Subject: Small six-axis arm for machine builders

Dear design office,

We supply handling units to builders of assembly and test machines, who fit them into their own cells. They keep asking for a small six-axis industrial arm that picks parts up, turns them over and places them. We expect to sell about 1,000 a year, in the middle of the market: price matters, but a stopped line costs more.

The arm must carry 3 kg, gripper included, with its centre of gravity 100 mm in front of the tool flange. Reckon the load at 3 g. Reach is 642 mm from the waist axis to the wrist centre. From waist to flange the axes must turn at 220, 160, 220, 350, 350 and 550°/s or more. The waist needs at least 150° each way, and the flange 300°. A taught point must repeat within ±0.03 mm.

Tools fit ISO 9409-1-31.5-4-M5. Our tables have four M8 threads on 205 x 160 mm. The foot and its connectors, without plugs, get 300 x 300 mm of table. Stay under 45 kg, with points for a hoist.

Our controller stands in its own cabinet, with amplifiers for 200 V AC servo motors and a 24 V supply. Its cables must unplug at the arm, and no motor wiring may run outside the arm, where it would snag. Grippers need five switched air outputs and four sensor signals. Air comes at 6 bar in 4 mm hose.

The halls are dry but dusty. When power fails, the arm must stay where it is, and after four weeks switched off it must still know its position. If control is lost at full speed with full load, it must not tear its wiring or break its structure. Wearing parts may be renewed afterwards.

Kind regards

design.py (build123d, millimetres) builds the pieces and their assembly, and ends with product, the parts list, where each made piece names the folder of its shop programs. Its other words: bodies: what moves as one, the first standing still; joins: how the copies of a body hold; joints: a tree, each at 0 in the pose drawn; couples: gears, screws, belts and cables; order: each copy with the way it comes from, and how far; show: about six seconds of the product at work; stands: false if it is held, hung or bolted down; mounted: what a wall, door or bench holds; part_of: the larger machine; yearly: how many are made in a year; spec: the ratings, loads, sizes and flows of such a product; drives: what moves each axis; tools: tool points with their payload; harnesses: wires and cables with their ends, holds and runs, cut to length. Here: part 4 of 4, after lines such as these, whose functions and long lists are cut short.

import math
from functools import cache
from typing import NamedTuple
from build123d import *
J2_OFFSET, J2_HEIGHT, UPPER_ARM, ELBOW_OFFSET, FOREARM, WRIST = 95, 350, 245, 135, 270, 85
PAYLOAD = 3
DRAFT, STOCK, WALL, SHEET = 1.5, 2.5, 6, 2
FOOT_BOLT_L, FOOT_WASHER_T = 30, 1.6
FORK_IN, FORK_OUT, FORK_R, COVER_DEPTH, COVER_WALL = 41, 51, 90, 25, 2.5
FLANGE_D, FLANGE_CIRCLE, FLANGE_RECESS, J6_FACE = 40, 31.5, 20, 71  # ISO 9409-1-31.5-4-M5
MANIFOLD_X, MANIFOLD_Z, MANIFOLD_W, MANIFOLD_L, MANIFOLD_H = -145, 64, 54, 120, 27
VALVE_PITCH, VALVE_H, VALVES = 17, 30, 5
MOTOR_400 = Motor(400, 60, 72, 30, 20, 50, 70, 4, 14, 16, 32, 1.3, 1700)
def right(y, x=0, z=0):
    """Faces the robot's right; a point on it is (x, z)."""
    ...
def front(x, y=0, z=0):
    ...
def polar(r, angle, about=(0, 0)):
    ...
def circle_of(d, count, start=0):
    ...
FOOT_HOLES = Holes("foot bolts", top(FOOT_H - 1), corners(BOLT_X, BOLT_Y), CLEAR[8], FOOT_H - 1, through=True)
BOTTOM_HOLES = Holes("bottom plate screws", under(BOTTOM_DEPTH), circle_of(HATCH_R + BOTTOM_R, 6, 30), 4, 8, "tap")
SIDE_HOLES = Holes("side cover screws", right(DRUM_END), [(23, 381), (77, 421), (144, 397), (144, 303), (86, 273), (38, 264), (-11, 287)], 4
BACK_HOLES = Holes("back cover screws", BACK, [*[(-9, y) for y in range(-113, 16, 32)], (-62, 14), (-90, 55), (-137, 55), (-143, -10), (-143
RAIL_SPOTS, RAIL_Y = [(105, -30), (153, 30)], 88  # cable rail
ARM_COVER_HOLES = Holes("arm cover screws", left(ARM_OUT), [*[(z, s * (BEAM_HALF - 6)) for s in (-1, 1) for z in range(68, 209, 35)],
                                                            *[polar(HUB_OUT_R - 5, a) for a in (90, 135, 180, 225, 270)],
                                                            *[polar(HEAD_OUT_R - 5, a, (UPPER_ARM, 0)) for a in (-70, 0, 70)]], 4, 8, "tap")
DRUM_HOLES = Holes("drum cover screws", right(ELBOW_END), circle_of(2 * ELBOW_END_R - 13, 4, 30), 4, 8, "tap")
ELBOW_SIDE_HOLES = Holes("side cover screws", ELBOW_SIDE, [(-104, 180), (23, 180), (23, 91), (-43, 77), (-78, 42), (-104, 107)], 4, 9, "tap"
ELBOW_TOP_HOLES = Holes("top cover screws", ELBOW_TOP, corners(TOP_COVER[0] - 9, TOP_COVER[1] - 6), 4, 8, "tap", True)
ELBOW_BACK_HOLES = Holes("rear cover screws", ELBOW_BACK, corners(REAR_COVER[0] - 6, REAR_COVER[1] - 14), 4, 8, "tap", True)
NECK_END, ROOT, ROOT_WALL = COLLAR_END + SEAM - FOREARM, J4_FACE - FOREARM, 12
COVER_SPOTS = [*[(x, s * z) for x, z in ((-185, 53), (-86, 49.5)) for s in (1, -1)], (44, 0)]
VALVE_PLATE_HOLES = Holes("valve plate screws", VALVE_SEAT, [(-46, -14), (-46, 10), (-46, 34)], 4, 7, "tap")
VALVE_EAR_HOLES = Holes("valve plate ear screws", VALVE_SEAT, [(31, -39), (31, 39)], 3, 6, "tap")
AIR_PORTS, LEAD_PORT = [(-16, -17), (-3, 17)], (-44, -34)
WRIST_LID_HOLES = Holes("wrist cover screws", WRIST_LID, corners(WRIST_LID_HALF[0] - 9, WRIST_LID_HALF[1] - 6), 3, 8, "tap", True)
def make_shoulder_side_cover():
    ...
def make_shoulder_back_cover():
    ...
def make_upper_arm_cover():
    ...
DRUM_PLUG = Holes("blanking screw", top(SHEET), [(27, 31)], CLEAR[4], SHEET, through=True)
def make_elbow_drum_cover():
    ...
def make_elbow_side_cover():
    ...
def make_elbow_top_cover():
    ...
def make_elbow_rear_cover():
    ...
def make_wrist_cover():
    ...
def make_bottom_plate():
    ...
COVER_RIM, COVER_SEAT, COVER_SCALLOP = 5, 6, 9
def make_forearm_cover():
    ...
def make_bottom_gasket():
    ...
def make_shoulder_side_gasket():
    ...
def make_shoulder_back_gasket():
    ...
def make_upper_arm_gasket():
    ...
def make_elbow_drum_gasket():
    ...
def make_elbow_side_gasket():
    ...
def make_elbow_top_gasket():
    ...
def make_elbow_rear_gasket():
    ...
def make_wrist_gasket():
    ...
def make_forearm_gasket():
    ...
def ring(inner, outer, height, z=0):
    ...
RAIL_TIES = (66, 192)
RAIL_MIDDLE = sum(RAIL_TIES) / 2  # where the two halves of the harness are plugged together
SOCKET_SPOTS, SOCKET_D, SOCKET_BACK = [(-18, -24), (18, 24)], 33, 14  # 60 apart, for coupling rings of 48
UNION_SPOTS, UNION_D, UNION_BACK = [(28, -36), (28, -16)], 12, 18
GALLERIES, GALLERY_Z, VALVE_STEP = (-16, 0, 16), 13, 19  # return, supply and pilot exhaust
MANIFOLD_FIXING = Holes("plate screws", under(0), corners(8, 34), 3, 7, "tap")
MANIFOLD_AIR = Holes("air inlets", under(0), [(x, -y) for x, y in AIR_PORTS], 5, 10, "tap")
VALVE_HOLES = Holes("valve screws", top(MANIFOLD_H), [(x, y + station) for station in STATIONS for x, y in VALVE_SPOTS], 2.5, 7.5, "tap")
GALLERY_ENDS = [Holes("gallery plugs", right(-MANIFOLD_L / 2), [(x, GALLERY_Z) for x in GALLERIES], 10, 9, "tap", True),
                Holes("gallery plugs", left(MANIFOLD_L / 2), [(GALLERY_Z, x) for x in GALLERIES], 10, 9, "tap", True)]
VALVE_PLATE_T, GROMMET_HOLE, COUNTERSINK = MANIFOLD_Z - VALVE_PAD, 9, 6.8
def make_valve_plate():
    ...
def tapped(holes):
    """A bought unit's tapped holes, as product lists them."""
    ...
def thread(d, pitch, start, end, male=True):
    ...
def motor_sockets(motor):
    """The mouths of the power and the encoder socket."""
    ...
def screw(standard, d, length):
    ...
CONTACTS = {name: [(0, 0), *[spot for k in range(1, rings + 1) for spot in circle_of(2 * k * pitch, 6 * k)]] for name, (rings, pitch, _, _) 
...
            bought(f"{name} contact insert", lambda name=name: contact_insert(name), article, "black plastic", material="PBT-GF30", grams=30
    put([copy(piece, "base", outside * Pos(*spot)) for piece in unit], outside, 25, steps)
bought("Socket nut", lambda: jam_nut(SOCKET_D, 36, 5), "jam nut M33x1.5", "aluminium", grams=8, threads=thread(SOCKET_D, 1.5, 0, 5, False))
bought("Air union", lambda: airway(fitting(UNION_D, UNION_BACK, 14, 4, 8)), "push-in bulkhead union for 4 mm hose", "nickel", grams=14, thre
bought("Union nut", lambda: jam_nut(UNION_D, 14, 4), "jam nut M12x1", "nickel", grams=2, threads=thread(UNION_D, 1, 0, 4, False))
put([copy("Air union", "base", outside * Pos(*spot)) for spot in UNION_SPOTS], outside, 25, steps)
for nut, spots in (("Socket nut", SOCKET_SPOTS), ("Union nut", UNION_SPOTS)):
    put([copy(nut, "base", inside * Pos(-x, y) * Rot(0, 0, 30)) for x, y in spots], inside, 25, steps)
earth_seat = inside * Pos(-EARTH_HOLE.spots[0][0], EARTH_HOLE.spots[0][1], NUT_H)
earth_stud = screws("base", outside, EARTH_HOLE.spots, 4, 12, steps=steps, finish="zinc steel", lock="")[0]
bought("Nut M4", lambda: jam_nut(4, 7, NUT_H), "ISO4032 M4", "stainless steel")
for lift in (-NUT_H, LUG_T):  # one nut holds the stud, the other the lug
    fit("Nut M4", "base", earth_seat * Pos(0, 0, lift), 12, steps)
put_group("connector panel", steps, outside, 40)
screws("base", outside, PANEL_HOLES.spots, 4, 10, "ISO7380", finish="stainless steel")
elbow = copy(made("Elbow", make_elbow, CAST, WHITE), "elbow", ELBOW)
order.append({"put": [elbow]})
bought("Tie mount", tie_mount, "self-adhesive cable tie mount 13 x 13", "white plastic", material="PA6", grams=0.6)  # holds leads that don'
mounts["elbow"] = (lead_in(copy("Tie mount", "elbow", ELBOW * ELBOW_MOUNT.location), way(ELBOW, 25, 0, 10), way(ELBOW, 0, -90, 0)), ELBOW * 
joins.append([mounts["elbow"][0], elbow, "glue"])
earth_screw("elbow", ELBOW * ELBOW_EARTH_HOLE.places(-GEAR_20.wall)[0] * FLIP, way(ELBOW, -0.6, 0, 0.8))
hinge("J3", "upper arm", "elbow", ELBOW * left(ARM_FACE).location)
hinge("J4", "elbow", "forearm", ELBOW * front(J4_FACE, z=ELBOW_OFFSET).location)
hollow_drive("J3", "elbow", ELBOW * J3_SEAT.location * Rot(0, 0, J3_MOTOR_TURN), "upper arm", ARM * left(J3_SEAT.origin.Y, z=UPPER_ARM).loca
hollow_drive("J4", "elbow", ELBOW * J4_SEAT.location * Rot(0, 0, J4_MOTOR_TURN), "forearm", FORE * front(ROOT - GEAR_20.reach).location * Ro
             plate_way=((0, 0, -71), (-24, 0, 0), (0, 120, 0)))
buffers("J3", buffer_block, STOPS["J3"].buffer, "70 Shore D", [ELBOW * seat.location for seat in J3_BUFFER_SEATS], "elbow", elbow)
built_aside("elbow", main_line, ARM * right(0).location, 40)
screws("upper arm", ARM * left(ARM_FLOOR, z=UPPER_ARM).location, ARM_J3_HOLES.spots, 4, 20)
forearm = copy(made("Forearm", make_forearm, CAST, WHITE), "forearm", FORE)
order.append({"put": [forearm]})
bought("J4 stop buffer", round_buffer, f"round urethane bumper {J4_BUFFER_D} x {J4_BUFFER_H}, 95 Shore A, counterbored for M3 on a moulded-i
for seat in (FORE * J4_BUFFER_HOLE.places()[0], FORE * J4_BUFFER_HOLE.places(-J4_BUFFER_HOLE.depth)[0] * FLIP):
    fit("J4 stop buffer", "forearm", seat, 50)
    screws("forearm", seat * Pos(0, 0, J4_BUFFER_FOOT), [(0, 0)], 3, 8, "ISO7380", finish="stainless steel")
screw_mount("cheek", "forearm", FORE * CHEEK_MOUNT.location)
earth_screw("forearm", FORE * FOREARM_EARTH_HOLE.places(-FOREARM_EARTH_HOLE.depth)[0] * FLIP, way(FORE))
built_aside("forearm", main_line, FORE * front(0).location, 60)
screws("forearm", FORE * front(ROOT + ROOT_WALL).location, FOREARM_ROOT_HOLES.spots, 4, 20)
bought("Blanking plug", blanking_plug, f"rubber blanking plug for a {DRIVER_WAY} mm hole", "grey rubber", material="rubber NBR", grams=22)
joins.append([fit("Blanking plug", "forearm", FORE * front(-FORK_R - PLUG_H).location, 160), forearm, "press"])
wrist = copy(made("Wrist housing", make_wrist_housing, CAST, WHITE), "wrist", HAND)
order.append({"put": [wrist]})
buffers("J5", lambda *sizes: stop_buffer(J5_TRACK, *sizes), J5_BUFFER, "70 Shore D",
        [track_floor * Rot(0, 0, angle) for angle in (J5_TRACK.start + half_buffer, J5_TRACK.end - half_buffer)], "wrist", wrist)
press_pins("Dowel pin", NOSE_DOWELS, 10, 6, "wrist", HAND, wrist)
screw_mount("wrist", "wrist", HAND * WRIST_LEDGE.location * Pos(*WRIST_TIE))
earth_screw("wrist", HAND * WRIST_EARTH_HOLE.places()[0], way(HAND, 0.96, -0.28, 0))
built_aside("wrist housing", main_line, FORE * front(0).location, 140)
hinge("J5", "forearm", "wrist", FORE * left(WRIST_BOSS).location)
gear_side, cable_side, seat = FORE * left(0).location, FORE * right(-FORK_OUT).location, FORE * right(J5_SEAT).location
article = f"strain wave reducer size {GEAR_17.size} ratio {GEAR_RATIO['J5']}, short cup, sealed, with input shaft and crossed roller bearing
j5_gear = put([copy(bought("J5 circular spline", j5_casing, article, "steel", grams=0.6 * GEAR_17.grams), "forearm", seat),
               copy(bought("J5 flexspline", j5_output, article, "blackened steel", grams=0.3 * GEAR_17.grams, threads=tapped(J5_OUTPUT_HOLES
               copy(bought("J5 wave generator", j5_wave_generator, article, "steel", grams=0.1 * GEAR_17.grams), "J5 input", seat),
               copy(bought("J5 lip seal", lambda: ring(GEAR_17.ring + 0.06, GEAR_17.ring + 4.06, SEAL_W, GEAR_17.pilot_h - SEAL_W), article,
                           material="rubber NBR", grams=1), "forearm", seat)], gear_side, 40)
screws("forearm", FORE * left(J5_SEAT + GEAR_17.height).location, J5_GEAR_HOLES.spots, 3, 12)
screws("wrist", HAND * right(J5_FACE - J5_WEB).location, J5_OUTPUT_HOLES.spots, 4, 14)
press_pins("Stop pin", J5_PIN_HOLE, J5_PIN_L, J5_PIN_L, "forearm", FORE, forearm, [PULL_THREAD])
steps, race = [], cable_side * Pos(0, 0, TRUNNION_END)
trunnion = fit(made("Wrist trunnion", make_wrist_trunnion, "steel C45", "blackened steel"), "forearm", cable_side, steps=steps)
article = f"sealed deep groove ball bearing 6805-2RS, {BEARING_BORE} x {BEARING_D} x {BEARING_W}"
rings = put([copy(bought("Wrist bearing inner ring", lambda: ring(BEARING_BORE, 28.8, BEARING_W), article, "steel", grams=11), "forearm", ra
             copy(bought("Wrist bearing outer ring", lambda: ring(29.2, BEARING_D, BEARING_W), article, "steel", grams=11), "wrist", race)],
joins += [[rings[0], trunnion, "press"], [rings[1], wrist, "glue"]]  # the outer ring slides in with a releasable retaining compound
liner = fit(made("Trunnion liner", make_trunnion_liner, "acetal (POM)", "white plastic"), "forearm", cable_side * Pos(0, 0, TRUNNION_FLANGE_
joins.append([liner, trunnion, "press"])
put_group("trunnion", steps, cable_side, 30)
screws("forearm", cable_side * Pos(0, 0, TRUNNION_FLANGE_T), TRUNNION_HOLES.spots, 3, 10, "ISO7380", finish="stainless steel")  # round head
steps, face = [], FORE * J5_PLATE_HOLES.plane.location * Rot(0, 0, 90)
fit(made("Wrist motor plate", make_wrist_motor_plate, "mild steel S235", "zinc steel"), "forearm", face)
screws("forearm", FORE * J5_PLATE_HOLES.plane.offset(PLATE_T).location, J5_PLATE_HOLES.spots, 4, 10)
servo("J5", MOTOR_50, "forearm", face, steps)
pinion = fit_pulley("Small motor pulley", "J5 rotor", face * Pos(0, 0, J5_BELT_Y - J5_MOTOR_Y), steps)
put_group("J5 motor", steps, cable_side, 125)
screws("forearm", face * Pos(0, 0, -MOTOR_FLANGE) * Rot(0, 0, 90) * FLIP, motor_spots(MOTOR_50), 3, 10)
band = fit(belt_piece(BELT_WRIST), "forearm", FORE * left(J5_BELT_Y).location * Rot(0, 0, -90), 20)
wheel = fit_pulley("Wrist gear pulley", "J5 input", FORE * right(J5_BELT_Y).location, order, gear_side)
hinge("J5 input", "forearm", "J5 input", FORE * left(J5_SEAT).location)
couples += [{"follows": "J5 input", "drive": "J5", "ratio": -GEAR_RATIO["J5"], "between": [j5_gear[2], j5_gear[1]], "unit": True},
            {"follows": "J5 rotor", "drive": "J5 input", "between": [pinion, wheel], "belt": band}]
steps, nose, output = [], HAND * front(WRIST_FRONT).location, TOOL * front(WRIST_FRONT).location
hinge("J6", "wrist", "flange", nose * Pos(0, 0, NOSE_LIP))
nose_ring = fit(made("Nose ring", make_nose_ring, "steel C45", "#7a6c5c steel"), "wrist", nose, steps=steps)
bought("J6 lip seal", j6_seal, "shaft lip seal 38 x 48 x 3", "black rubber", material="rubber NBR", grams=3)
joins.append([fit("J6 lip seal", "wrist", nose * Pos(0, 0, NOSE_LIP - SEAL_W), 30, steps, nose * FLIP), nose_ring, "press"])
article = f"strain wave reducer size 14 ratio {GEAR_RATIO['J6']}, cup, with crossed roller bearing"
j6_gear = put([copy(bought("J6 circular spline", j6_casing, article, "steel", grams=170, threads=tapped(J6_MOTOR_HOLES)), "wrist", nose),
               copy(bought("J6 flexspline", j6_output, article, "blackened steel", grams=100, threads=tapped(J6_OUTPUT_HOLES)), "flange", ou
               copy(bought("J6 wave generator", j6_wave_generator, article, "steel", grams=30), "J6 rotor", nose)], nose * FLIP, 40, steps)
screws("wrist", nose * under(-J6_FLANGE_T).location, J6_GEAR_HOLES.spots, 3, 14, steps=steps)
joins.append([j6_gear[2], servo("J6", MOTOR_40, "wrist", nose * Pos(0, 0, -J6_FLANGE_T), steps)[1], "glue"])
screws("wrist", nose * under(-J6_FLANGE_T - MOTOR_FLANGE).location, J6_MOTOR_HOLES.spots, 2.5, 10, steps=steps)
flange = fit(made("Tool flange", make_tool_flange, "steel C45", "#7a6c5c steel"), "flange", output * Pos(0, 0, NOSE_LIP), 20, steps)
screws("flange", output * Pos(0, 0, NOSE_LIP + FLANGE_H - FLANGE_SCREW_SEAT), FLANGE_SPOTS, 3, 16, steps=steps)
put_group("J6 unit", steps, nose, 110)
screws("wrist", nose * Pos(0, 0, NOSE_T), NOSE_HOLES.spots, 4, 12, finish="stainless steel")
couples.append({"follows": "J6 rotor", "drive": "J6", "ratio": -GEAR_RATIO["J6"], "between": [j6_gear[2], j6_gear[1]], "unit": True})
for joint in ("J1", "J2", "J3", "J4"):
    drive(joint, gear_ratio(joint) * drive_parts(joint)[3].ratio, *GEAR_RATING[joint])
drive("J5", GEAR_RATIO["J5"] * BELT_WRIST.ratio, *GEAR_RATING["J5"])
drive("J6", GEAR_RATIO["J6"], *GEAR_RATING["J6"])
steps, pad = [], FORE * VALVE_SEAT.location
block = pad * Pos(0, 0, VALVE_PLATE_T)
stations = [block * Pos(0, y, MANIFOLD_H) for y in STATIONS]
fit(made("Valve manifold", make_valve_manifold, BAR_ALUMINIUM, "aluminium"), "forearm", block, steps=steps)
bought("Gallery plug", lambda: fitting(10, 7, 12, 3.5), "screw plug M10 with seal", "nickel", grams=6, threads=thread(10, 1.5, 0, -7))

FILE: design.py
bought("Silencer", silencer, "air silencer M10", "white plastic", material="HDPE", grams=4, threads=thread(10, 1.5, 0, -7))
near, far = ([block * place for place in end.places()] for end in GALLERY_ENDS)
put([copy("Gallery plug", "forearm", place) for place in near], near[0], 10, steps)
put([*[copy("Gallery plug", "forearm", place) for place in far[:2]], copy("Silencer", "forearm", far[2])], far[0], 10, steps)
article = "valve terminal: five 3/2 solenoid valves 24 V 0.4 W, air take-off and plug-in wiring duct"
bought("Air take-off block", lambda: airway(valve(False)), article, "white plastic", grams=35, threads=tapped(VALVE_PORT))
bought("Solenoid valve", valve, article, "white plastic", grams=45, threads=tapped(VALVE_PORT))
duct_frame = block * Pos(0.5 - MANIFOLD_W / 2, 0, MANIFOLD_H)
duct = copy(bought("Valve wiring duct", valve_duct, article, "grey plastic", grams=30), "forearm", duct_frame)
put([copy("Air take-off block", "forearm", stations[0]), *[copy("Solenoid valve", "forearm", place) for place in stations[1:]], duct], block, 20, steps)
screws("forearm", block * Pos(0, 0, MANIFOLD_H + VALVE_STEP), VALVE_HOLES.spots, 2.5, 25, steps=steps)
RISER_H, ELBOW_TURNS = 18, (90, 150, 0, 0, 0, 75)
bought("Air riser", lambda: airway(pillar(5, 4, 9, RISER_H)), "extension nipple M5 x 18", "brass", grams=8, threads=thread(5, 0.8, 0, -4) + thread(5, 0.8, RISER_H, RISER_H - 7, False))
fit("Air riser", "forearm", stations[0] * Pos(0, 0, VALVE_H), 10, steps)
article = "self-sealing push-in swivel elbow M5 for 4 mm hose"  # shut until the hand's hose goes in
bought("Air elbow stem", lambda: airway(fitting(5, 4, 8, ELBOW_STEM)), article, "brass", grams=2.5, threads=thread(5, 0.8, 0, -4))
bought("Air elbow body", air_elbow, article, "#d5dade plastic", grams=1.5)
for k, (station, turn) in enumerate(zip(stations, ELBOW_TURNS)):
    port = station * Pos(0, 0, VALVE_H + RISER_H * (k == 0)) * Rot(0, 0, turn)
    put([copy("Air elbow stem", "forearm", port), copy("Air elbow body", "forearm", port)], port, 6, steps)
fit(made("Valve plate", make_valve_plate, "mild steel S235", "zinc steel"), "forearm", pad, 10, steps, pad * FLIP)
screws("forearm", pad * Pos(0, 0, 0.04) * FLIP, MANIFOLD_FIXING.spots, 3, 8, "ISO10642", steps)
bought("Hose fitting", lambda: airway(fitting(5, 4, 8, 10, 4)), "push-in fitting M5 for 4 mm hose", "nickel", grams=3, threads=thread(5, 0.8, 0, -4))
inlets = [block * place for place in MANIFOLD_AIR.places()]
hose_fittings = put([copy("Hose fitting", "forearm", place) for place in inlets], inlets[0], 12, steps)
lead_grommet = fit(bought("Grommet", grommet, "rubber grommet 3.6 x 9 x 3", "black rubber", material="rubber NBR", grams=0.5), "forearm", pad * Pos(*LEAD_PORT), 8, steps, pad * FLIP)
put_group("valve set", steps, pad, 30)  # bedded on liquid gasket, which is left out
screws("forearm", block, VALVE_PLATE_HOLES.spots, 4, 8, finish="stainless steel")
screws("forearm", block, VALVE_EAR_HOLES.spots, 3, 8, "ISO7380", finish="stainless steel")

# ---------------------------------------------------------------- covers, once the harness is in
cover("Bottom plate", make_bottom_plate, make_bottom_gasket, "base", BASE, BOTTOM_HOLES)
cover("Shoulder side cover", make_shoulder_side_cover, make_shoulder_side_gasket, "shoulder", SHOULDER, SIDE_HOLES)
cover("Shoulder back cover", make_shoulder_back_cover, make_shoulder_back_gasket, "shoulder", SHOULDER, BACK_HOLES, "ISO4762")
cover("Upper arm cover", make_upper_arm_cover, make_upper_arm_gasket, "upper arm", ARM, ARM_COVER_HOLES, "ISO4762")
cover("Elbow drum cover", make_elbow_drum_cover, make_elbow_drum_gasket, "elbow", ELBOW, DRUM_HOLES, plug=DRUM_PLUG)
cover("Elbow side cover", make_elbow_side_cover, make_elbow_side_gasket, "elbow", ELBOW, ELBOW_SIDE_HOLES)
cover("Elbow top cover", make_elbow_top_cover, make_elbow_top_gasket, "elbow", ELBOW, ELBOW_TOP_HOLES)
cover("Elbow rear cover", make_elbow_rear_cover, make_elbow_rear_gasket, "elbow", ELBOW, ELBOW_BACK_HOLES)
cover("Wrist cover", make_wrist_cover, make_wrist_gasket, "wrist", HAND, WRIST_LID_HOLES)
made("Forearm cover", make_forearm_cover, "ABS", "#e4e4dc plastic")
for cheek in (cable_side, FORE * FLIP * right(-FORK_OUT).location):
    side = fit_gasket("Forearm gasket", make_forearm_gasket, "forearm", cheek)
    fit("Forearm cover", "forearm", side, 40)
    screws("forearm", side * Pos(0, 0, COVER_SEAT), COVER_SPOTS, 3, 12, finish="stainless steel", lock=" with nylon locking patch")  # liquid thread lock would craze the ABS

foot = BASE * FOOT_HOLES.plane.location
bought("Foot washer", lambda: ring(8.4, 16, FOOT_WASHER_T), "ISO7089 M8", "zinc steel")
bought("Foot bolt", lambda: screw("ISO4762", 8, FOOT_BOLT_L), f"ISO4762 M8x{FOOT_BOLT_L}", "zinc steel", hosted=True)  # goes into the work cell's table
for name, lift in (("Foot washer", 0), ("Foot bolt", FOOT_WASHER_T)):
    foot_bolts = [lead_in(copy(name, "base", foot * Pos(x, y, lift)), way(foot, z=34), way(foot, x, y, 0)) for x, y in FOOT_HOLES.spots]

# ================================================================ harness but for the valve lead
# The controller stands in a cabinet of its own. It holds the six amplifiers, the brake outputs and the two-channel stop circuit,
# which cuts the amplifiers and lets the brakes close, and the fuse of each rail. Its two machine cables end at the sockets on the base.
#   Motor phases: 200 V from each amplifier, power socket; 2.6 A at J1 and J2, 1.3 A at J3, 0.9 A at J4 and J5, 0.5 A at J6; three times that at peak.
#   Earth: the power socket's leading contact, to the panel's stud and on from link to link in AWG18; each motor's frame to its link's lug.
#   Brakes: 24 V from the brake outputs, signal socket; 0.3 A each.
#   Encoders: 5 V, 0.1 A each, and one serial pair to each amplifier, signal socket; both pairs are screened, and each screen's drain
#     has a contact there and at the encoder's case; 3.6 V from the battery board with the power off.
#   Valves and hand sensors: 24 V, 0.3 A from the hand interface, signal socket; five outputs and four inputs.
# Through J1 to J5 the wires run loose and greased, so that each twists by itself; they are tied with the joint in the middle of its range.
PHASE_AMPS = {"J1": 2.6, "J2": 2.6, "J3": 1.3, "J4": 0.9, "J5": 0.9, "J6": 0.5}
VALVE_PINS = (("24V", "red"), *[(f"VALVE{k + 1}", "white") for k in range(VALVES)], ("HAND24V", "brown"), ("HAND0V", "blue"), *[(f"HAND_IN{k + 1}", "grey") for k in range(4)])
PAIRS = ((("5V", "red", 0.1), ("0V", "black", 0.1), ("SUPPLY_SCREEN", "green", 0)), (("DATA+", "blue", 0.02), ("DATA-", "violet", 0.02), ("DATA_SCREEN", "green", 0)))
BUNDLE = {"base": 14, "J1": 13, "J2": 11.8, "J3": 11.8, "J4": 10.2, "elbow": 5.2, "cheek": 5.6, "wrist": 5.6}  # diameter at the ties
EARTH_WIRE, AIR_LINES = "AWG18 green-yellow PTFE flex", ("return", "supply")
harnesses = []


class Pins(NamedTuple):
    """Where an axis's wires end: the plug and the first pin of each group."""
    phases: tuple
    brake: tuple
    encoder: tuple
    battery: tuple


def pin(first, k):
    return f"{first[0]}.{first[1] + k}"


def motor_pins(joint, suffix=""):
    power, sensor = f"{joint} motor{suffix}", f"{joint} encoder{suffix}"
    return Pins((power, 1), (power, 5), (sensor, 1), (sensor, 7))


def socket_pins(joint):
    k = int(joint[1]) - 1
    return Pins(("power", 2 + 3 * k), ("signal", 49 + 2 * k), ("signal", 1 + 6 * k), ("cells", 1 + 2 * k))


def arm_pins(joint):
    k = int(joint[1]) - 3
    return Pins(("arm power", 2 + 3 * k), ("arm power", 15 + 2 * k), ("arm encoders", 1 + 8 * k), ("arm encoders", 7 + 8 * k))


def harness(name, after):
    harnesses.append({"name": name, "after": after, "ends": {}, "holds": {}, "runs": [], "wires": [], "cables": []})
    return harnesses[-1]


def mouth_of(kind, frame, **words):
    return {"by": kind, "at": at(frame), "out": way(frame), "row": way(frame, 1, 0, 0), **words}


def plug_pair(name, kind, body, frame, near, far):
    """Two harnesses meet; the far one leaves along the frame's z. The crimped contacts pass the bores first, and are then clicked into their housings."""
    for loom, other, side in ((near, far, frame * FLIP), (far, near, frame)):
        loom["ends"][name] = mouth_of(kind, side, body=body, mates=f"{other['name']}.{name}", fitted_in_place=True)


def axis_wires(loom, joint, start, end):
    size = "AWG22" if motors[joint][0] is MOTOR_400 else "AWG26"
    for k, (net, colour) in enumerate((("U", "red"), ("V", "white"), ("W", "black"))):
        loom["wires"].append([f"{joint}_{net}", pin(start.phases, k), pin(end.phases, k), f"{size} {colour} PTFE flex", PHASE_AMPS[joint]])
    for k, (net, colour) in enumerate((("BRAKE+", "yellow"), ("BRAKE-", "blue"))):
        loom["wires"].append([f"{joint}_{net}", pin(start.brake, k), pin(end.brake, k), f"AWG26 {colour} PTFE flex", 0.3])
    for k, (net, colour) in enumerate((("VBAT", "orange"), ("GND", "brown"))):
        loom["wires"].append([net, pin(start.battery, k), pin(end.battery, k), f"AWG28 {colour} PTFE flex", 0.001])
    for n, cores in enumerate(PAIRS):
        loom["cables"].append({"kind": "2x0.08 screened twisted pair robot cable with drain wire", "d": 2, "from": start.encoder[0], "to": end.encoder[0],
                               "cores": [[f"{joint}_{net}", str(start.encoder[1] + k), str(end.encoder[1] + k), colour, amps] for k, (net, colour, amps) in enumerate(cores, 3 * n)]})


def motor_leads(loom, joint, start, link, threaded=False):
    motor, frame, unit = motors[joint]
    power, sensor = (frame * mouth.location for mouth in motor_sockets(motor))
    loom["ends"][f"{joint} motor"] = mouth_of("Micro-Fit 2x3", power, on=unit[0], fitted_in_place=threaded)
    loom["ends"][f"{joint} encoder"] = mouth_of("JST PHD 2x4", sensor, on=unit[3], fitted_in_place=threaded)
    axis_wires(loom, joint, start, motor_pins(joint))
    loom["wires"].append(["PE", f"{link} earth.1", f"{joint} motor.4", "AWG22 green-yellow PTFE flex"])


def earth_chain(loom, start, links, end=None):
    """The wires that meet at a link are crimped together in one lug, whose barrel is sized for their sum."""
    loom["ends"].update({f"{link} earth": {**earths[link], "mm2": 2.5} for link in links})
    chain = [*start, *[f"{link} earth.1" for link in links], *([end] if end else [])]
    loom["wires"] += [["PE", a, b, EARTH_WIRE] for a, b in zip(chain, chain[1:])]


def valve_wires(loom, start, end):
    loom["wires"] += [[net, pin(start, k), pin(end, k), f"AWG28 {colour} PTFE flex", 0.1] for k, (net, colour) in enumerate(VALVE_PINS)]


def hose(loom, **ends):
    loom["ends"].update({name: {"on": on, "by": "fitting", "at": at(frame), "out": way(frame)} for name, (on, frame) in ends.items()})
    loom["cables"].append({"kind": "PU hose 4x2.5", "d": 4, **dict(zip(("from", "to"), ends))})


def tie_to(loom, *names):
    for name in names:
        if name in ties:
            loom["holds"][name] = {"tie": ties[name][0], "at": at(ties[name][1], z=BUNDLE[name[:2]] / 2 + 0.3), "along": way(ties[name][1], 0, 1, 0)}
        else:
            loom["holds"][name] = {"tie": mounts[name][0], "at": at(mounts[name][1], z=5.5 + BUNDLE[name] / 2), "along": way(mounts[name][1], 1, 0, 0)}


# The base harness is soldered to the panel's sockets on the bench, and drawn up through J1 and J2 before the panel is screwed on.
# Each earth screw is taken out again for its lug
lower, upper = harness("Base", arm_screws[-1]), harness("Elbow", "@valve set")
wrist_lead, valve_lead = harness("Wrist", "@valve set"), harness("Valves", "@valve set")
for name, kind, x, lift in (("arm power", "Mini-Fit 2x11", 0, 6), ("arm encoders", "DF11 2x16", -10, 17), ("arm valves", "DF11 2x6", 18, 17)):
    plug_pair(name, kind, "upper arm", ARM * Pos(x, RAIL_Y + SHEET + lift, RAIL_MIDDLE), lower, upper)
for name, kind, z in (("J6 motor lead", "Micro-Fit 2x3", -8), ("J6 encoder lead", "DF11 2x4", 8)):
    plug_pair(name, kind, "forearm", FORE * front(-122, -FORK_OUT - 9, z).location * Rot(0, 0, 90), upper, wrist_lead)
plug_pair("valve lead", "DF11 2x6", "forearm", pad * Pos(LEAD_PORT[0] + 4, LEAD_PORT[1], -48), upper, valve_lead)

for name, spot in zip(CONTACTS, SOCKET_SPOTS):
    back = outside * Pos(*spot, -SOCKET_BACK)
    lower["ends"][name.lower()] = {"on": f"{name} contact insert-1", "by": "solder", "at": at(back), "out": way(inside),
                                   "pins": {str(n): at(back, *contact) for n, contact in enumerate(CONTACTS[name], 1)}}
lower["ends"]["panel earth"] = {"on": earth_stud, "by": "ring M4", "mm2": 2.5, "at": at(earth_seat), "out": way(BASE, z=-1), "row": way(inside)}
lower["ends"]["cells"] = {"board": board, "ref": "J1"}
gland = duct_frame * DUCT_GLAND.location
valve_lead["ends"]["valves"] = mouth_of("lead", gland, on=duct, pins={str(n): at(gland, *spot) for n, spot in enumerate([*circle_of(1, 3), *circle_of(2.6, 9)], 1)})

for joint, link in (("J1", "base"), ("J2", "shoulder")):
    motor_leads(lower, joint, socket_pins(joint), link)
for joint in ("J3", "J4", "J5", "J6"):
    axis_wires(lower, joint, socket_pins(joint), arm_pins(joint))
for joint, link in (("J3", "elbow"), ("J4", "elbow"), ("J5", "forearm")):
    motor_leads(upper, joint, arm_pins(joint), link, threaded=link == "forearm")
axis_wires(upper, "J6", arm_pins("J6"), motor_pins("J6", " lead"))
motor_leads(wrist_lead, "J6", motor_pins("J6", " lead"), "wrist")
earth_chain(lower, ["power.1", "panel earth.1"], ["base", "shoulder", "upper arm"], "arm power.1")
earth_chain(upper, ["arm power.1"], ["elbow", "forearm"], "J6 motor lead.4")
earth_chain(wrist_lead, ["J6 motor lead.4"], ["wrist"])
valve_wires(lower, ("signal", 37), ("arm valves", 1))
valve_wires(upper, ("arm valves", 1), ("valve lead", 1))
valve_wires(valve_lead, ("valve lead", 1), ("valves", 1))
for k, line in enumerate(AIR_LINES):
    middle = union_seats[k] * front(UNION_X, z=UNION_H).location
    down, up = sorted((side * Pos(0, 0, UNION_L / 2) for side in (middle, middle * FLIP)), key=lambda mouth: mouth.position.Z)
    hose(lower, **{f"{line} port": (f"Air union-{k + 1}", outside * Pos(*UNION_SPOTS[k], -UNION_BACK) * FLIP), f"{line} union": (unions[k], down)})
    hose(upper, **{f"{line} union": (unions[k], up), f"{line} inlet": (hose_fittings[k], inlets[k] * Pos(0, 0, 14))})

tie_to(lower, "base", "J1 out", "J2 in")
tie_to(upper, "J3 in", "elbow", "J4 in", "J4 out")
tie_to(wrist_lead, "cheek", "wrist")
for loom, z in zip((lower, upper), RAIL_TIES):
    loom["holds"]["rail"] = {"tie": rail, "at": at(ARM, 0, RAIL_Y + SHEET + BUNDLE["J2"] / 2 + 1, z), "along": way(ARM)}
lower["holds"]["base fork"] = {"at": at(BASE, -52, 32, 54), "along": way(BASE, 0.6, 0.8, 0)}
lower["holds"]["shoulder fork"] = {"at": at(SHOULDER, -8, -12, 325), "along": way(SHOULDER, 0, -0.6, 0.8)}
valve_lead["holds"]["grommet"] = {"by": lead_grommet, "at": at(pad, *LEAD_PORT, VALVE_PLATE_T / 2), "along": way(pad)}

lower["runs"] += [
    ["power", 80, "base fork"],
    ["signal", 110, "base fork"],
    ["panel earth", 105, "base fork"],
    ["base earth", 125, "base fork"],
    ["return port", 100, "base fork"],
    ["supply port", 100, "base fork"],
    {"via": ["base fork", 80, "base"], "cover": "ties"},
    ["base", 85, "J1 motor"],
    ["base", 90, "J1 encoder"],
    ["base", 360, at(BASE, 26, 58, 38), at(BASE, 10, 34, 30), at(BASE, 0, 10, 40), at(BASE, 0, 0, 70), at(BASE, 0, 0, 130), "J1 out"],
    {"via": ["J1 out", 50, "shoulder fork"], "cover": "ties"},
    ["shoulder fork", 130, at(SHOULDER, -20, -42, 320), "cells"],
    ["shoulder fork", 170, at(SHOULDER, -35, -50, 310), at(SHOULDER, -64, -60, 240), "shoulder earth"],
    ["shoulder fork", 100, at(SHOULDER, -2, -48, 368), "J2 motor"],
    ["shoulder fork", 145, at(SHOULDER, -15, -60, 350), at(SHOULDER, 0, -96, 368), "J2 encoder"],
    {"via": ["shoulder fork", 225, at(SHOULDER, 15, -30, 365), at(SHOULDER, 52, -65, 392), at(SHOULDER, 82, -102, 380), "J2 in"], "cover": "ties"},
    ["J2 in", 228, at(ARM, 0, 0, 0), at(ARM, 0, 70, -3), at(ARM, 0, 99, 24), "rail"],
    ["rail", 48, "upper arm earth"],
]
for loom in (lower, upper):
    loom["runs"] += [["rail", length, end] for end, length in (("arm power", 55), ("arm encoders", 65), ("arm valves", 70), ("return union", 60), ("supply union", 60))]
upper["runs"] += [
    ["rail", 200, at(ARM, 0, 100, UPPER_ARM - 22), at(ELBOW, 0, 70, 0), at(ELBOW, 0, 10, 0), "J3 in"],
    ["J3 in", 100, at(ELBOW, 8, -72, 22), at(ELBOW, 30, -56, 42), "J3 motor"],
    ["J3 in", 105, at(ELBOW, 2, -82, 18), at(ELBOW, 25, -88, 42), "J3 encoder"],
    ["J3 in", 150, at(ELBOW, -20, -72, -8), at(ELBOW, -42, -20, -12), "elbow earth"],
    {"via": ["J3 in", 170, at(ELBOW, -22, -76, 4), at(ELBOW, -42, -48, 32), at(ELBOW, -80, -38, 50), "elbow"], "cover": "braid"},
    ["elbow", 130, at(ELBOW, -78, -45, 125), at(ELBOW, -52, -54, 155), "J4 motor"],
    ["elbow", 110, at(ELBOW, -92, -48, 145), "J4 encoder"],
    {"via": ["J3 in", 142, at(ELBOW, -6, -80, 14), at(ELBOW, -10, -70, 40), at(ELBOW, -10, -48, 53), "J4 in"], "cover": "braid"},
    ["J4 in", 305, at(ELBOW, -55, 4, 74), at(ELBOW, -85, 0, 102), at(ELBOW, -62, 0, 133), at(FORE, ROOT - 65), "J4 out"],
    ["J4 out", 66, "return inlet"],
    ["J4 out", 70, "supply inlet"],
    ["J4 out", 90, at(FORE, -160, -18, -10), at(FORE, -178, -34, -16), "valve lead"],
    ["J4 out", 65, at(FORE, -158, 16, 0), "forearm earth"],
    ["J4 out", 90, at(FORE, -155, 4, -25), at(FORE, -138, 6, -45), "J5 motor"],
    ["J4 out", 100, at(FORE, -155, -20, -22), at(FORE, -136, -38, -42), "J5 encoder"],
    ["J4 out", 85, at(FORE, -155, -35, -6), "J6 motor lead"],
    ["J4 out", 90, at(FORE, -155, -35, 8), "J6 encoder lead"],
]
J5_LOOP = [(-30, -63, 29), (4, -64, 30), (27, -64, 13), (28, -65, -14), (10, -66, -29), (-3, -65, -15), (0, -45, 0)]  # an open turn round the trunnion, under the cover

wrist_lead["runs"] += [
    ["J6 motor lead", 65, "cheek"],
    ["J6 encoder lead", 60, "cheek"],
    ["cheek", 300, *[at(FORE, *point) for point in J5_LOOP], at(HAND, 0, -22, 10), at(HAND, -8, -18, 29), "wrist"],
    ["wrist", 82, at(HAND, -43, -7, 39), at(HAND, -24, -2, 44), "J6 motor"],
    ["wrist", 120, at(HAND, -52, -16, 34), at(HAND, -56, -4, 41), "J6 encoder"],
    ["wrist", 82, at(HAND, -46, -3, 36), at(HAND, -32, 7, 41), at(HAND, -16, 8, 35), "wrist earth"],
]
VALVE_LOOP = [(-189, -42, 88), *[(-188 + k, *polar(45, 180 - 20 * k, (-2, 106))) for k in range(8)]]  # it passes beside the elbow's ear at the end of J4's range
valve_lead["runs"] += [
    ["valve lead", 50, "grommet"],
    {"via": ["grommet", 177, *[at(FORE, *point) for point in VALVE_LOOP], "valves"], "cover": "sleeve", "dressed": True},
]

if __name__ == "__main__":
    assembly = Compound(children=[
        *copies("Base"),  # Base
        *copies("Stop slider"),  # Stop slider
        *copies("Shoulder"),  # Shoulder
        *copies("Stop dog"),  # Stop dog
        *copies("Large cable guide"),  # Large cable guide
        *copies("Large motor plate"),  # Large motor plate
        *copies("Battery board"),  # Battery board
        *copies("Large cable bracket"),  # Large cable bracket
        *copies("Upper arm"),  # Upper arm
        *copies("Cable rail"),  # Cable rail
        *copies("Panel gasket"),  # Panel gasket
        *copies("Connector panel"),  # Connector panel
        *copies("Elbow"),  # Elbow
        *copies("Small cable guide"),  # Small cable guide
        *copies("Small motor plate"),  # Small motor plate
        *copies("Small cable bracket"),  # Small cable bracket
        *copies("Short cable bracket"),  # Short cable bracket
        *copies("Cable hanger"),  # Cable hanger
        *copies("Forearm"),  # Forearm
        *copies("Wrist housing"),  # Wrist housing
        *copies("Wrist trunnion"),  # Wrist trunnion
        *copies("Trunnion liner"),  # Trunnion liner
        *copies("Wrist motor plate"),  # Wrist motor plate
        *copies("Nose ring"),  # Nose ring
        *copies("Tool flange"),  # Tool flange
        *copies("Valve manifold"),  # Valve manifold
        *copies("Valve plate"),  # Valve plate
        *copies("Bottom gasket"),  # Bottom gasket
        *copies("Bottom plate"),  # Bottom plate
        *copies("Shoulder side gasket"),  # Shoulder side gasket
        *copies("Shoulder side cover"),  # Shoulder side cover
        *copies("Shoulder back gasket"),  # Shoulder back gasket
        *copies("Shoulder back cover"),  # Shoulder back cover
        *copies("Upper arm gasket"),  # Upper arm gasket
        *copies("Upper arm cover"),  # Upper arm cover
        *copies("Elbow drum gasket"),  # Elbow drum gasket
        *copies("Elbow drum cover"),  # Elbow drum cover
        *copies("Elbow side gasket"),  # Elbow side gasket
        *copies("Elbow side cover"),  # Elbow side cover
        *copies("Elbow top gasket"),  # Elbow top gasket
        *copies("Elbow top cover"),  # Elbow top cover
        *copies("Elbow rear gasket"),  # Elbow rear gasket
        *copies("Elbow rear cover"),  # Elbow rear cover
        *copies("Wrist gasket"),  # Wrist gasket
        *copies("Wrist cover"),  # Wrist cover
        *copies("Forearm cover"),  # Forearm cover
        *copies("Forearm gasket"),  # Forearm gasket
        *copies("Screwed tie mount"),  # Screwed tie mount
        *copies("Toothed lock washer"),  # Toothed lock washer
        *copies("J1 stop buffer"),  # J1 stop buffer
        *copies("Washer M12"),  # Washer M12
        *copies("Stop rod 12x110"),  # Stop rod 12x110
        *copies("Washer M10"),  # Washer M10
        *copies("Lock nut M10"),  # Lock nut M10
        *copies("J1 face seal"),  # J1 face seal
        *copies("J1 flexspline"),  # J1 flexspline
        *copies("J1 crossed roller bearing"),  # J1 crossed roller bearing
        *copies("J1 lip seal"),  # J1 lip seal
        *copies("J1 circular spline"),  # J1 circular spline
        *copies("J1 wave generator"),  # J1 wave generator
        *copies("Large gear pulley"),  # Large gear pulley
        *copies("Motor post M5"),  # Motor post M5
        *copies("Timing belt 255 5M"),  # Timing belt 255 5M
        *copies("Servo 400 W stator"),  # Servo 400 W stator
        *copies("Servo 400 W rotor"),  # Servo 400 W rotor
        *copies("Servo 400 W brake"),  # Servo 400 W brake
        *copies("Servo 400 W encoder"),  # Servo 400 W encoder
        *copies("Large motor pulley"),  # Large motor pulley
        *copies("Board standoff"),  # Board standoff
        *copies("J2 flexspline"),  # J2 flexspline
        *copies("J2 crossed roller bearing"),  # J2 crossed roller bearing
        *copies("J2 lip seal"),  # J2 lip seal
        *copies("J2 circular spline"),  # J2 circular spline
        *copies("J2 wave generator"),  # J2 wave generator
        *copies("J2 stop buffer"),  # J2 stop buffer
        *copies("Hose union"),  # Hose union
        *copies("Power socket"),  # Power socket
        *copies("Power contact insert"),  # Power contact insert
        *copies("Signal socket"),  # Signal socket
        *copies("Signal contact insert"),  # Signal contact insert
        *copies("Socket nut"),  # Socket nut
        *copies("Air union"),  # Air union
        *copies("Union nut"),  # Union nut
        *copies("Nut M4"),  # Nut M4
        *copies("Tie mount"),  # Tie mount
        *copies("J3 flexspline"),  # J3 flexspline
        *copies("J3 crossed roller bearing"),  # J3 crossed roller bearing
        *copies("J3 lip seal"),  # J3 lip seal
        *copies("J3 circular spline"),  # J3 circular spline
        *copies("J3 wave generator"),  # J3 wave generator
        *copies("Small gear pulley"),  # Small gear pulley
        *copies("Motor post M4"),  # Motor post M4
        *copies("Timing belt 168 3M"),  # Timing belt 168 3M
        *copies("Servo 150 W stator"),  # Servo 150 W stator
        *copies("Servo 150 W rotor"),  # Servo 150 W rotor
        *copies("Servo 150 W brake"),  # Servo 150 W brake
        *copies("Servo 150 W encoder"),  # Servo 150 W encoder
        *copies("Small motor pulley"),  # Small motor pulley
        *copies("J4 flexspline"),  # J4 flexspline
        *copies("J4 crossed roller bearing"),  # J4 crossed roller bearing
        *copies("J4 lip seal"),  # J4 lip seal
        *copies("J4 circular spline"),  # J4 circular spline
        *copies("J4 wave generator"),  # J4 wave generator
        *copies("Servo 100 W stator"),  # Servo 100 W stator
        *copies("Servo 100 W rotor"),  # Servo 100 W rotor
        *copies("Servo 100 W brake"),  # Servo 100 W brake
        *copies("Servo 100 W encoder"),  # Servo 100 W encoder
        *copies("J3 stop buffer"),  # J3 stop buffer
        *copies("J4 stop buffer"),  # J4 stop buffer
        *copies("Blanking plug"),  # Blanking plug
        *copies("J5 stop buffer"),  # J5 stop buffer
        *copies("Dowel pin 4x10"),  # Dowel pin 4x10
        *copies("J5 circular spline"),  # J5 circular spline
        *copies("J5 flexspline"),  # J5 flexspline
        *copies("J5 wave generator"),  # J5 wave generator
        *copies("J5 lip seal"),  # J5 lip seal
        *copies("Stop pin 8x18"),  # Stop pin 8x18
        *copies("Wrist bearing inner ring"),  # Wrist bearing inner ring
        *copies("Wrist bearing outer ring"),  # Wrist bearing outer ring
        *copies("Servo 50 W stator"),  # Servo 50 W stator
        *copies("Servo 50 W rotor"),  # Servo 50 W rotor
        *copies("Servo 50 W brake"),  # Servo 50 W brake
        *copies("Servo 50 W encoder"),  # Servo 50 W encoder
        *copies("Timing belt 339 3M"),  # Timing belt 339 3M
        *copies("Wrist gear pulley"),  # Wrist gear pulley
        *copies("J6 lip seal"),  # J6 lip seal
        *copies("J6 circular spline"),  # J6 circular spline
        *copies("J6 flexspline"),  # J6 flexspline
        *copies("J6 wave generator"),  # J6 wave generator
        *copies("Servo 40 W stator"),  # Servo 40 W stator
        *copies("Servo 40 W rotor"),  # Servo 40 W rotor
        *copies("Servo 40 W brake"),  # Servo 40 W brake
        *copies("Servo 40 W encoder"),  # Servo 40 W encoder
        *copies("Gallery plug"),  # Gallery plug
        *copies("Silencer"),  # Silencer
        *copies("Air take-off block"),  # Air take-off block
        *copies("Solenoid valve"),  # Solenoid valve
        *copies("Valve wiring duct"),  # Valve wiring duct
        *copies("Air riser"),  # Air riser
        *copies("Air elbow stem"),  # Air elbow stem
        *copies("Air elbow body"),  # Air elbow body
        *copies("Hose fitting"),  # Hose fitting
        *copies("Grommet"),  # Grommet
        *copies("Foot washer"),  # Foot washer
        *copies("Foot bolt"),  # Foot bolt
        *copies("Button screw M4x8 with thread lock"),  # Button screw M4x8 with thread lock
        *copies("Cap screw M4x8"),  # Cap screw M4x8
        *copies("Set screw M4x6 with thread lock"),  # Set screw M4x6 with thread lock
        *copies("Cap screw M3x10 with thread lock"),  # Cap screw M3x10 with thread lock
        *copies("Cap screw M5x35 with thread lock"),  # Cap screw M5x35 with thread lock
        *copies("Cap screw M12x25 class 12.9 with thread lock"),  # Cap screw M12x25 class 12.9 with thread lock
        *copies("Cap screw M5x20 with thread lock"),  # Cap screw M5x20 with thread lock
        *copies("Cap screw M5x12 with thread lock"),  # Cap screw M5x12 with thread lock
        *copies("Cap screw M4x10 with thread lock"),  # Cap screw M4x10 with thread lock
        *copies("Cap screw M3x6 with thread lock"),  # Cap screw M3x6 with thread lock
        *copies("Button screw M4x10 with thread lock"),  # Button screw M4x10 with thread lock
        *copies("Button screw M4x6 with thread lock"),  # Button screw M4x6 with thread lock
        *copies("Cap screw M4x12"),  # Cap screw M4x12
        *copies("Cap screw M4x30 with thread lock"),  # Cap screw M4x30 with thread lock
        *copies("Cap screw M4x12 with thread lock"),  # Cap screw M4x12 with thread lock
        *copies("Cap screw M4x20 with thread lock"),  # Cap screw M4x20 with thread lock
        *copies("Cap screw M3x12 with thread lock"),  # Cap screw M3x12 with thread lock
        *copies("Cap screw M4x14 with thread lock"),  # Cap screw M4x14 with thread lock
        *copies("Cap screw M3x14 with thread lock"),  # Cap screw M3x14 with thread lock
        *copies("Cap screw M2.5x10 with thread lock"),  # Cap screw M2.5x10 with thread lock
        *copies("Cap screw M3x16 with thread lock"),  # Cap screw M3x16 with thread lock
        *copies("Cap screw M2.5x25 with thread lock"),  # Cap screw M2.5x25 with thread lock
        *copies("Countersunk screw M3x8 with thread lock"),  # Countersunk screw M3x8 with thread lock
        *copies("Cap screw M4x8 with thread lock"),  # Cap screw M4x8 with thread lock
        *copies("Button screw M3x8 with thread lock"),  # Button screw M3x8 with thread lock
        *copies("Button screw M3x10 with thread lock"),  # Button screw M3x10 with thread lock
        *copies("Cap screw M3x12 with nylon locking patch"),  # Cap screw M3x12 with nylon locking patch
    ])

product = {
    "name": "Six-axis industrial robot arm, 3 kg, 642 mm reach",
    "yearly": 1000,
    "pieces": pieces, "bodies": bodies, "joins": joins, "joints": joints, "couples": couples, "drives": drives, "order": order, "harnesses": harnesses,
    "tools": [{"on": flange, "at": at(TOOL, WRIST), "payload_kg": PAYLOAD}],
    "stands": False,
    "part_of": "robot work cell",
    "mounted": [base, *foot_bolts],
    "show": [
        {"move": {"J1": -60, "J2": 35, "J3": 15, "J5": 52, "J6": -90}, "seconds": 1.1},
        {"move": {"J1": -60, "J2": 55, "J3": 22, "J5": 25, "J6": -90}, "seconds": 0.6},
        {"move": {"J1": -60, "J2": 25, "J3": 10, "J5": 67, "J6": -90}, "seconds": 0.6},
        {"move": {"J1": 25, "J2": 0, "J3": -15, "J4": 120, "J5": -60, "J6": 90}, "seconds": 1.1},
        {"move": {"J1": 115, "J2": 35, "J3": 15, "J4": 0, "J5": 52, "J6": 280}, "seconds": 1.1},
        {"move": {"J1": 115, "J2": 55, "J3": 22, "J4": 0, "J5": 25, "J6": 280}, "seconds": 0.6},
        {"move": {"J1": 0, "J2": 0, "J3": 0, "J4": 0, "J5": 0, "J6": 0}, "seconds": 1.3},
    ],
    "spec": {
        "grams": 37000 + 900,
        "mates": [[flange, f"PCD {FLANGE_CIRCLE}"]],
        "loads": [{"on": flange, "newtons": 3 * 9.81 * PAYLOAD, "way": [0, 0, -1], "at": at(TOOL, WRIST)}],  # the payload at 3 g
        "flows": [{"of": "air", "bar": 6, "in": at(inlets[1], z=12), "out": at(stations[0], 0, 15, VALVE_H + RISER_H + ELBOW_STEM + 10), "bore": 2}],
    },
}
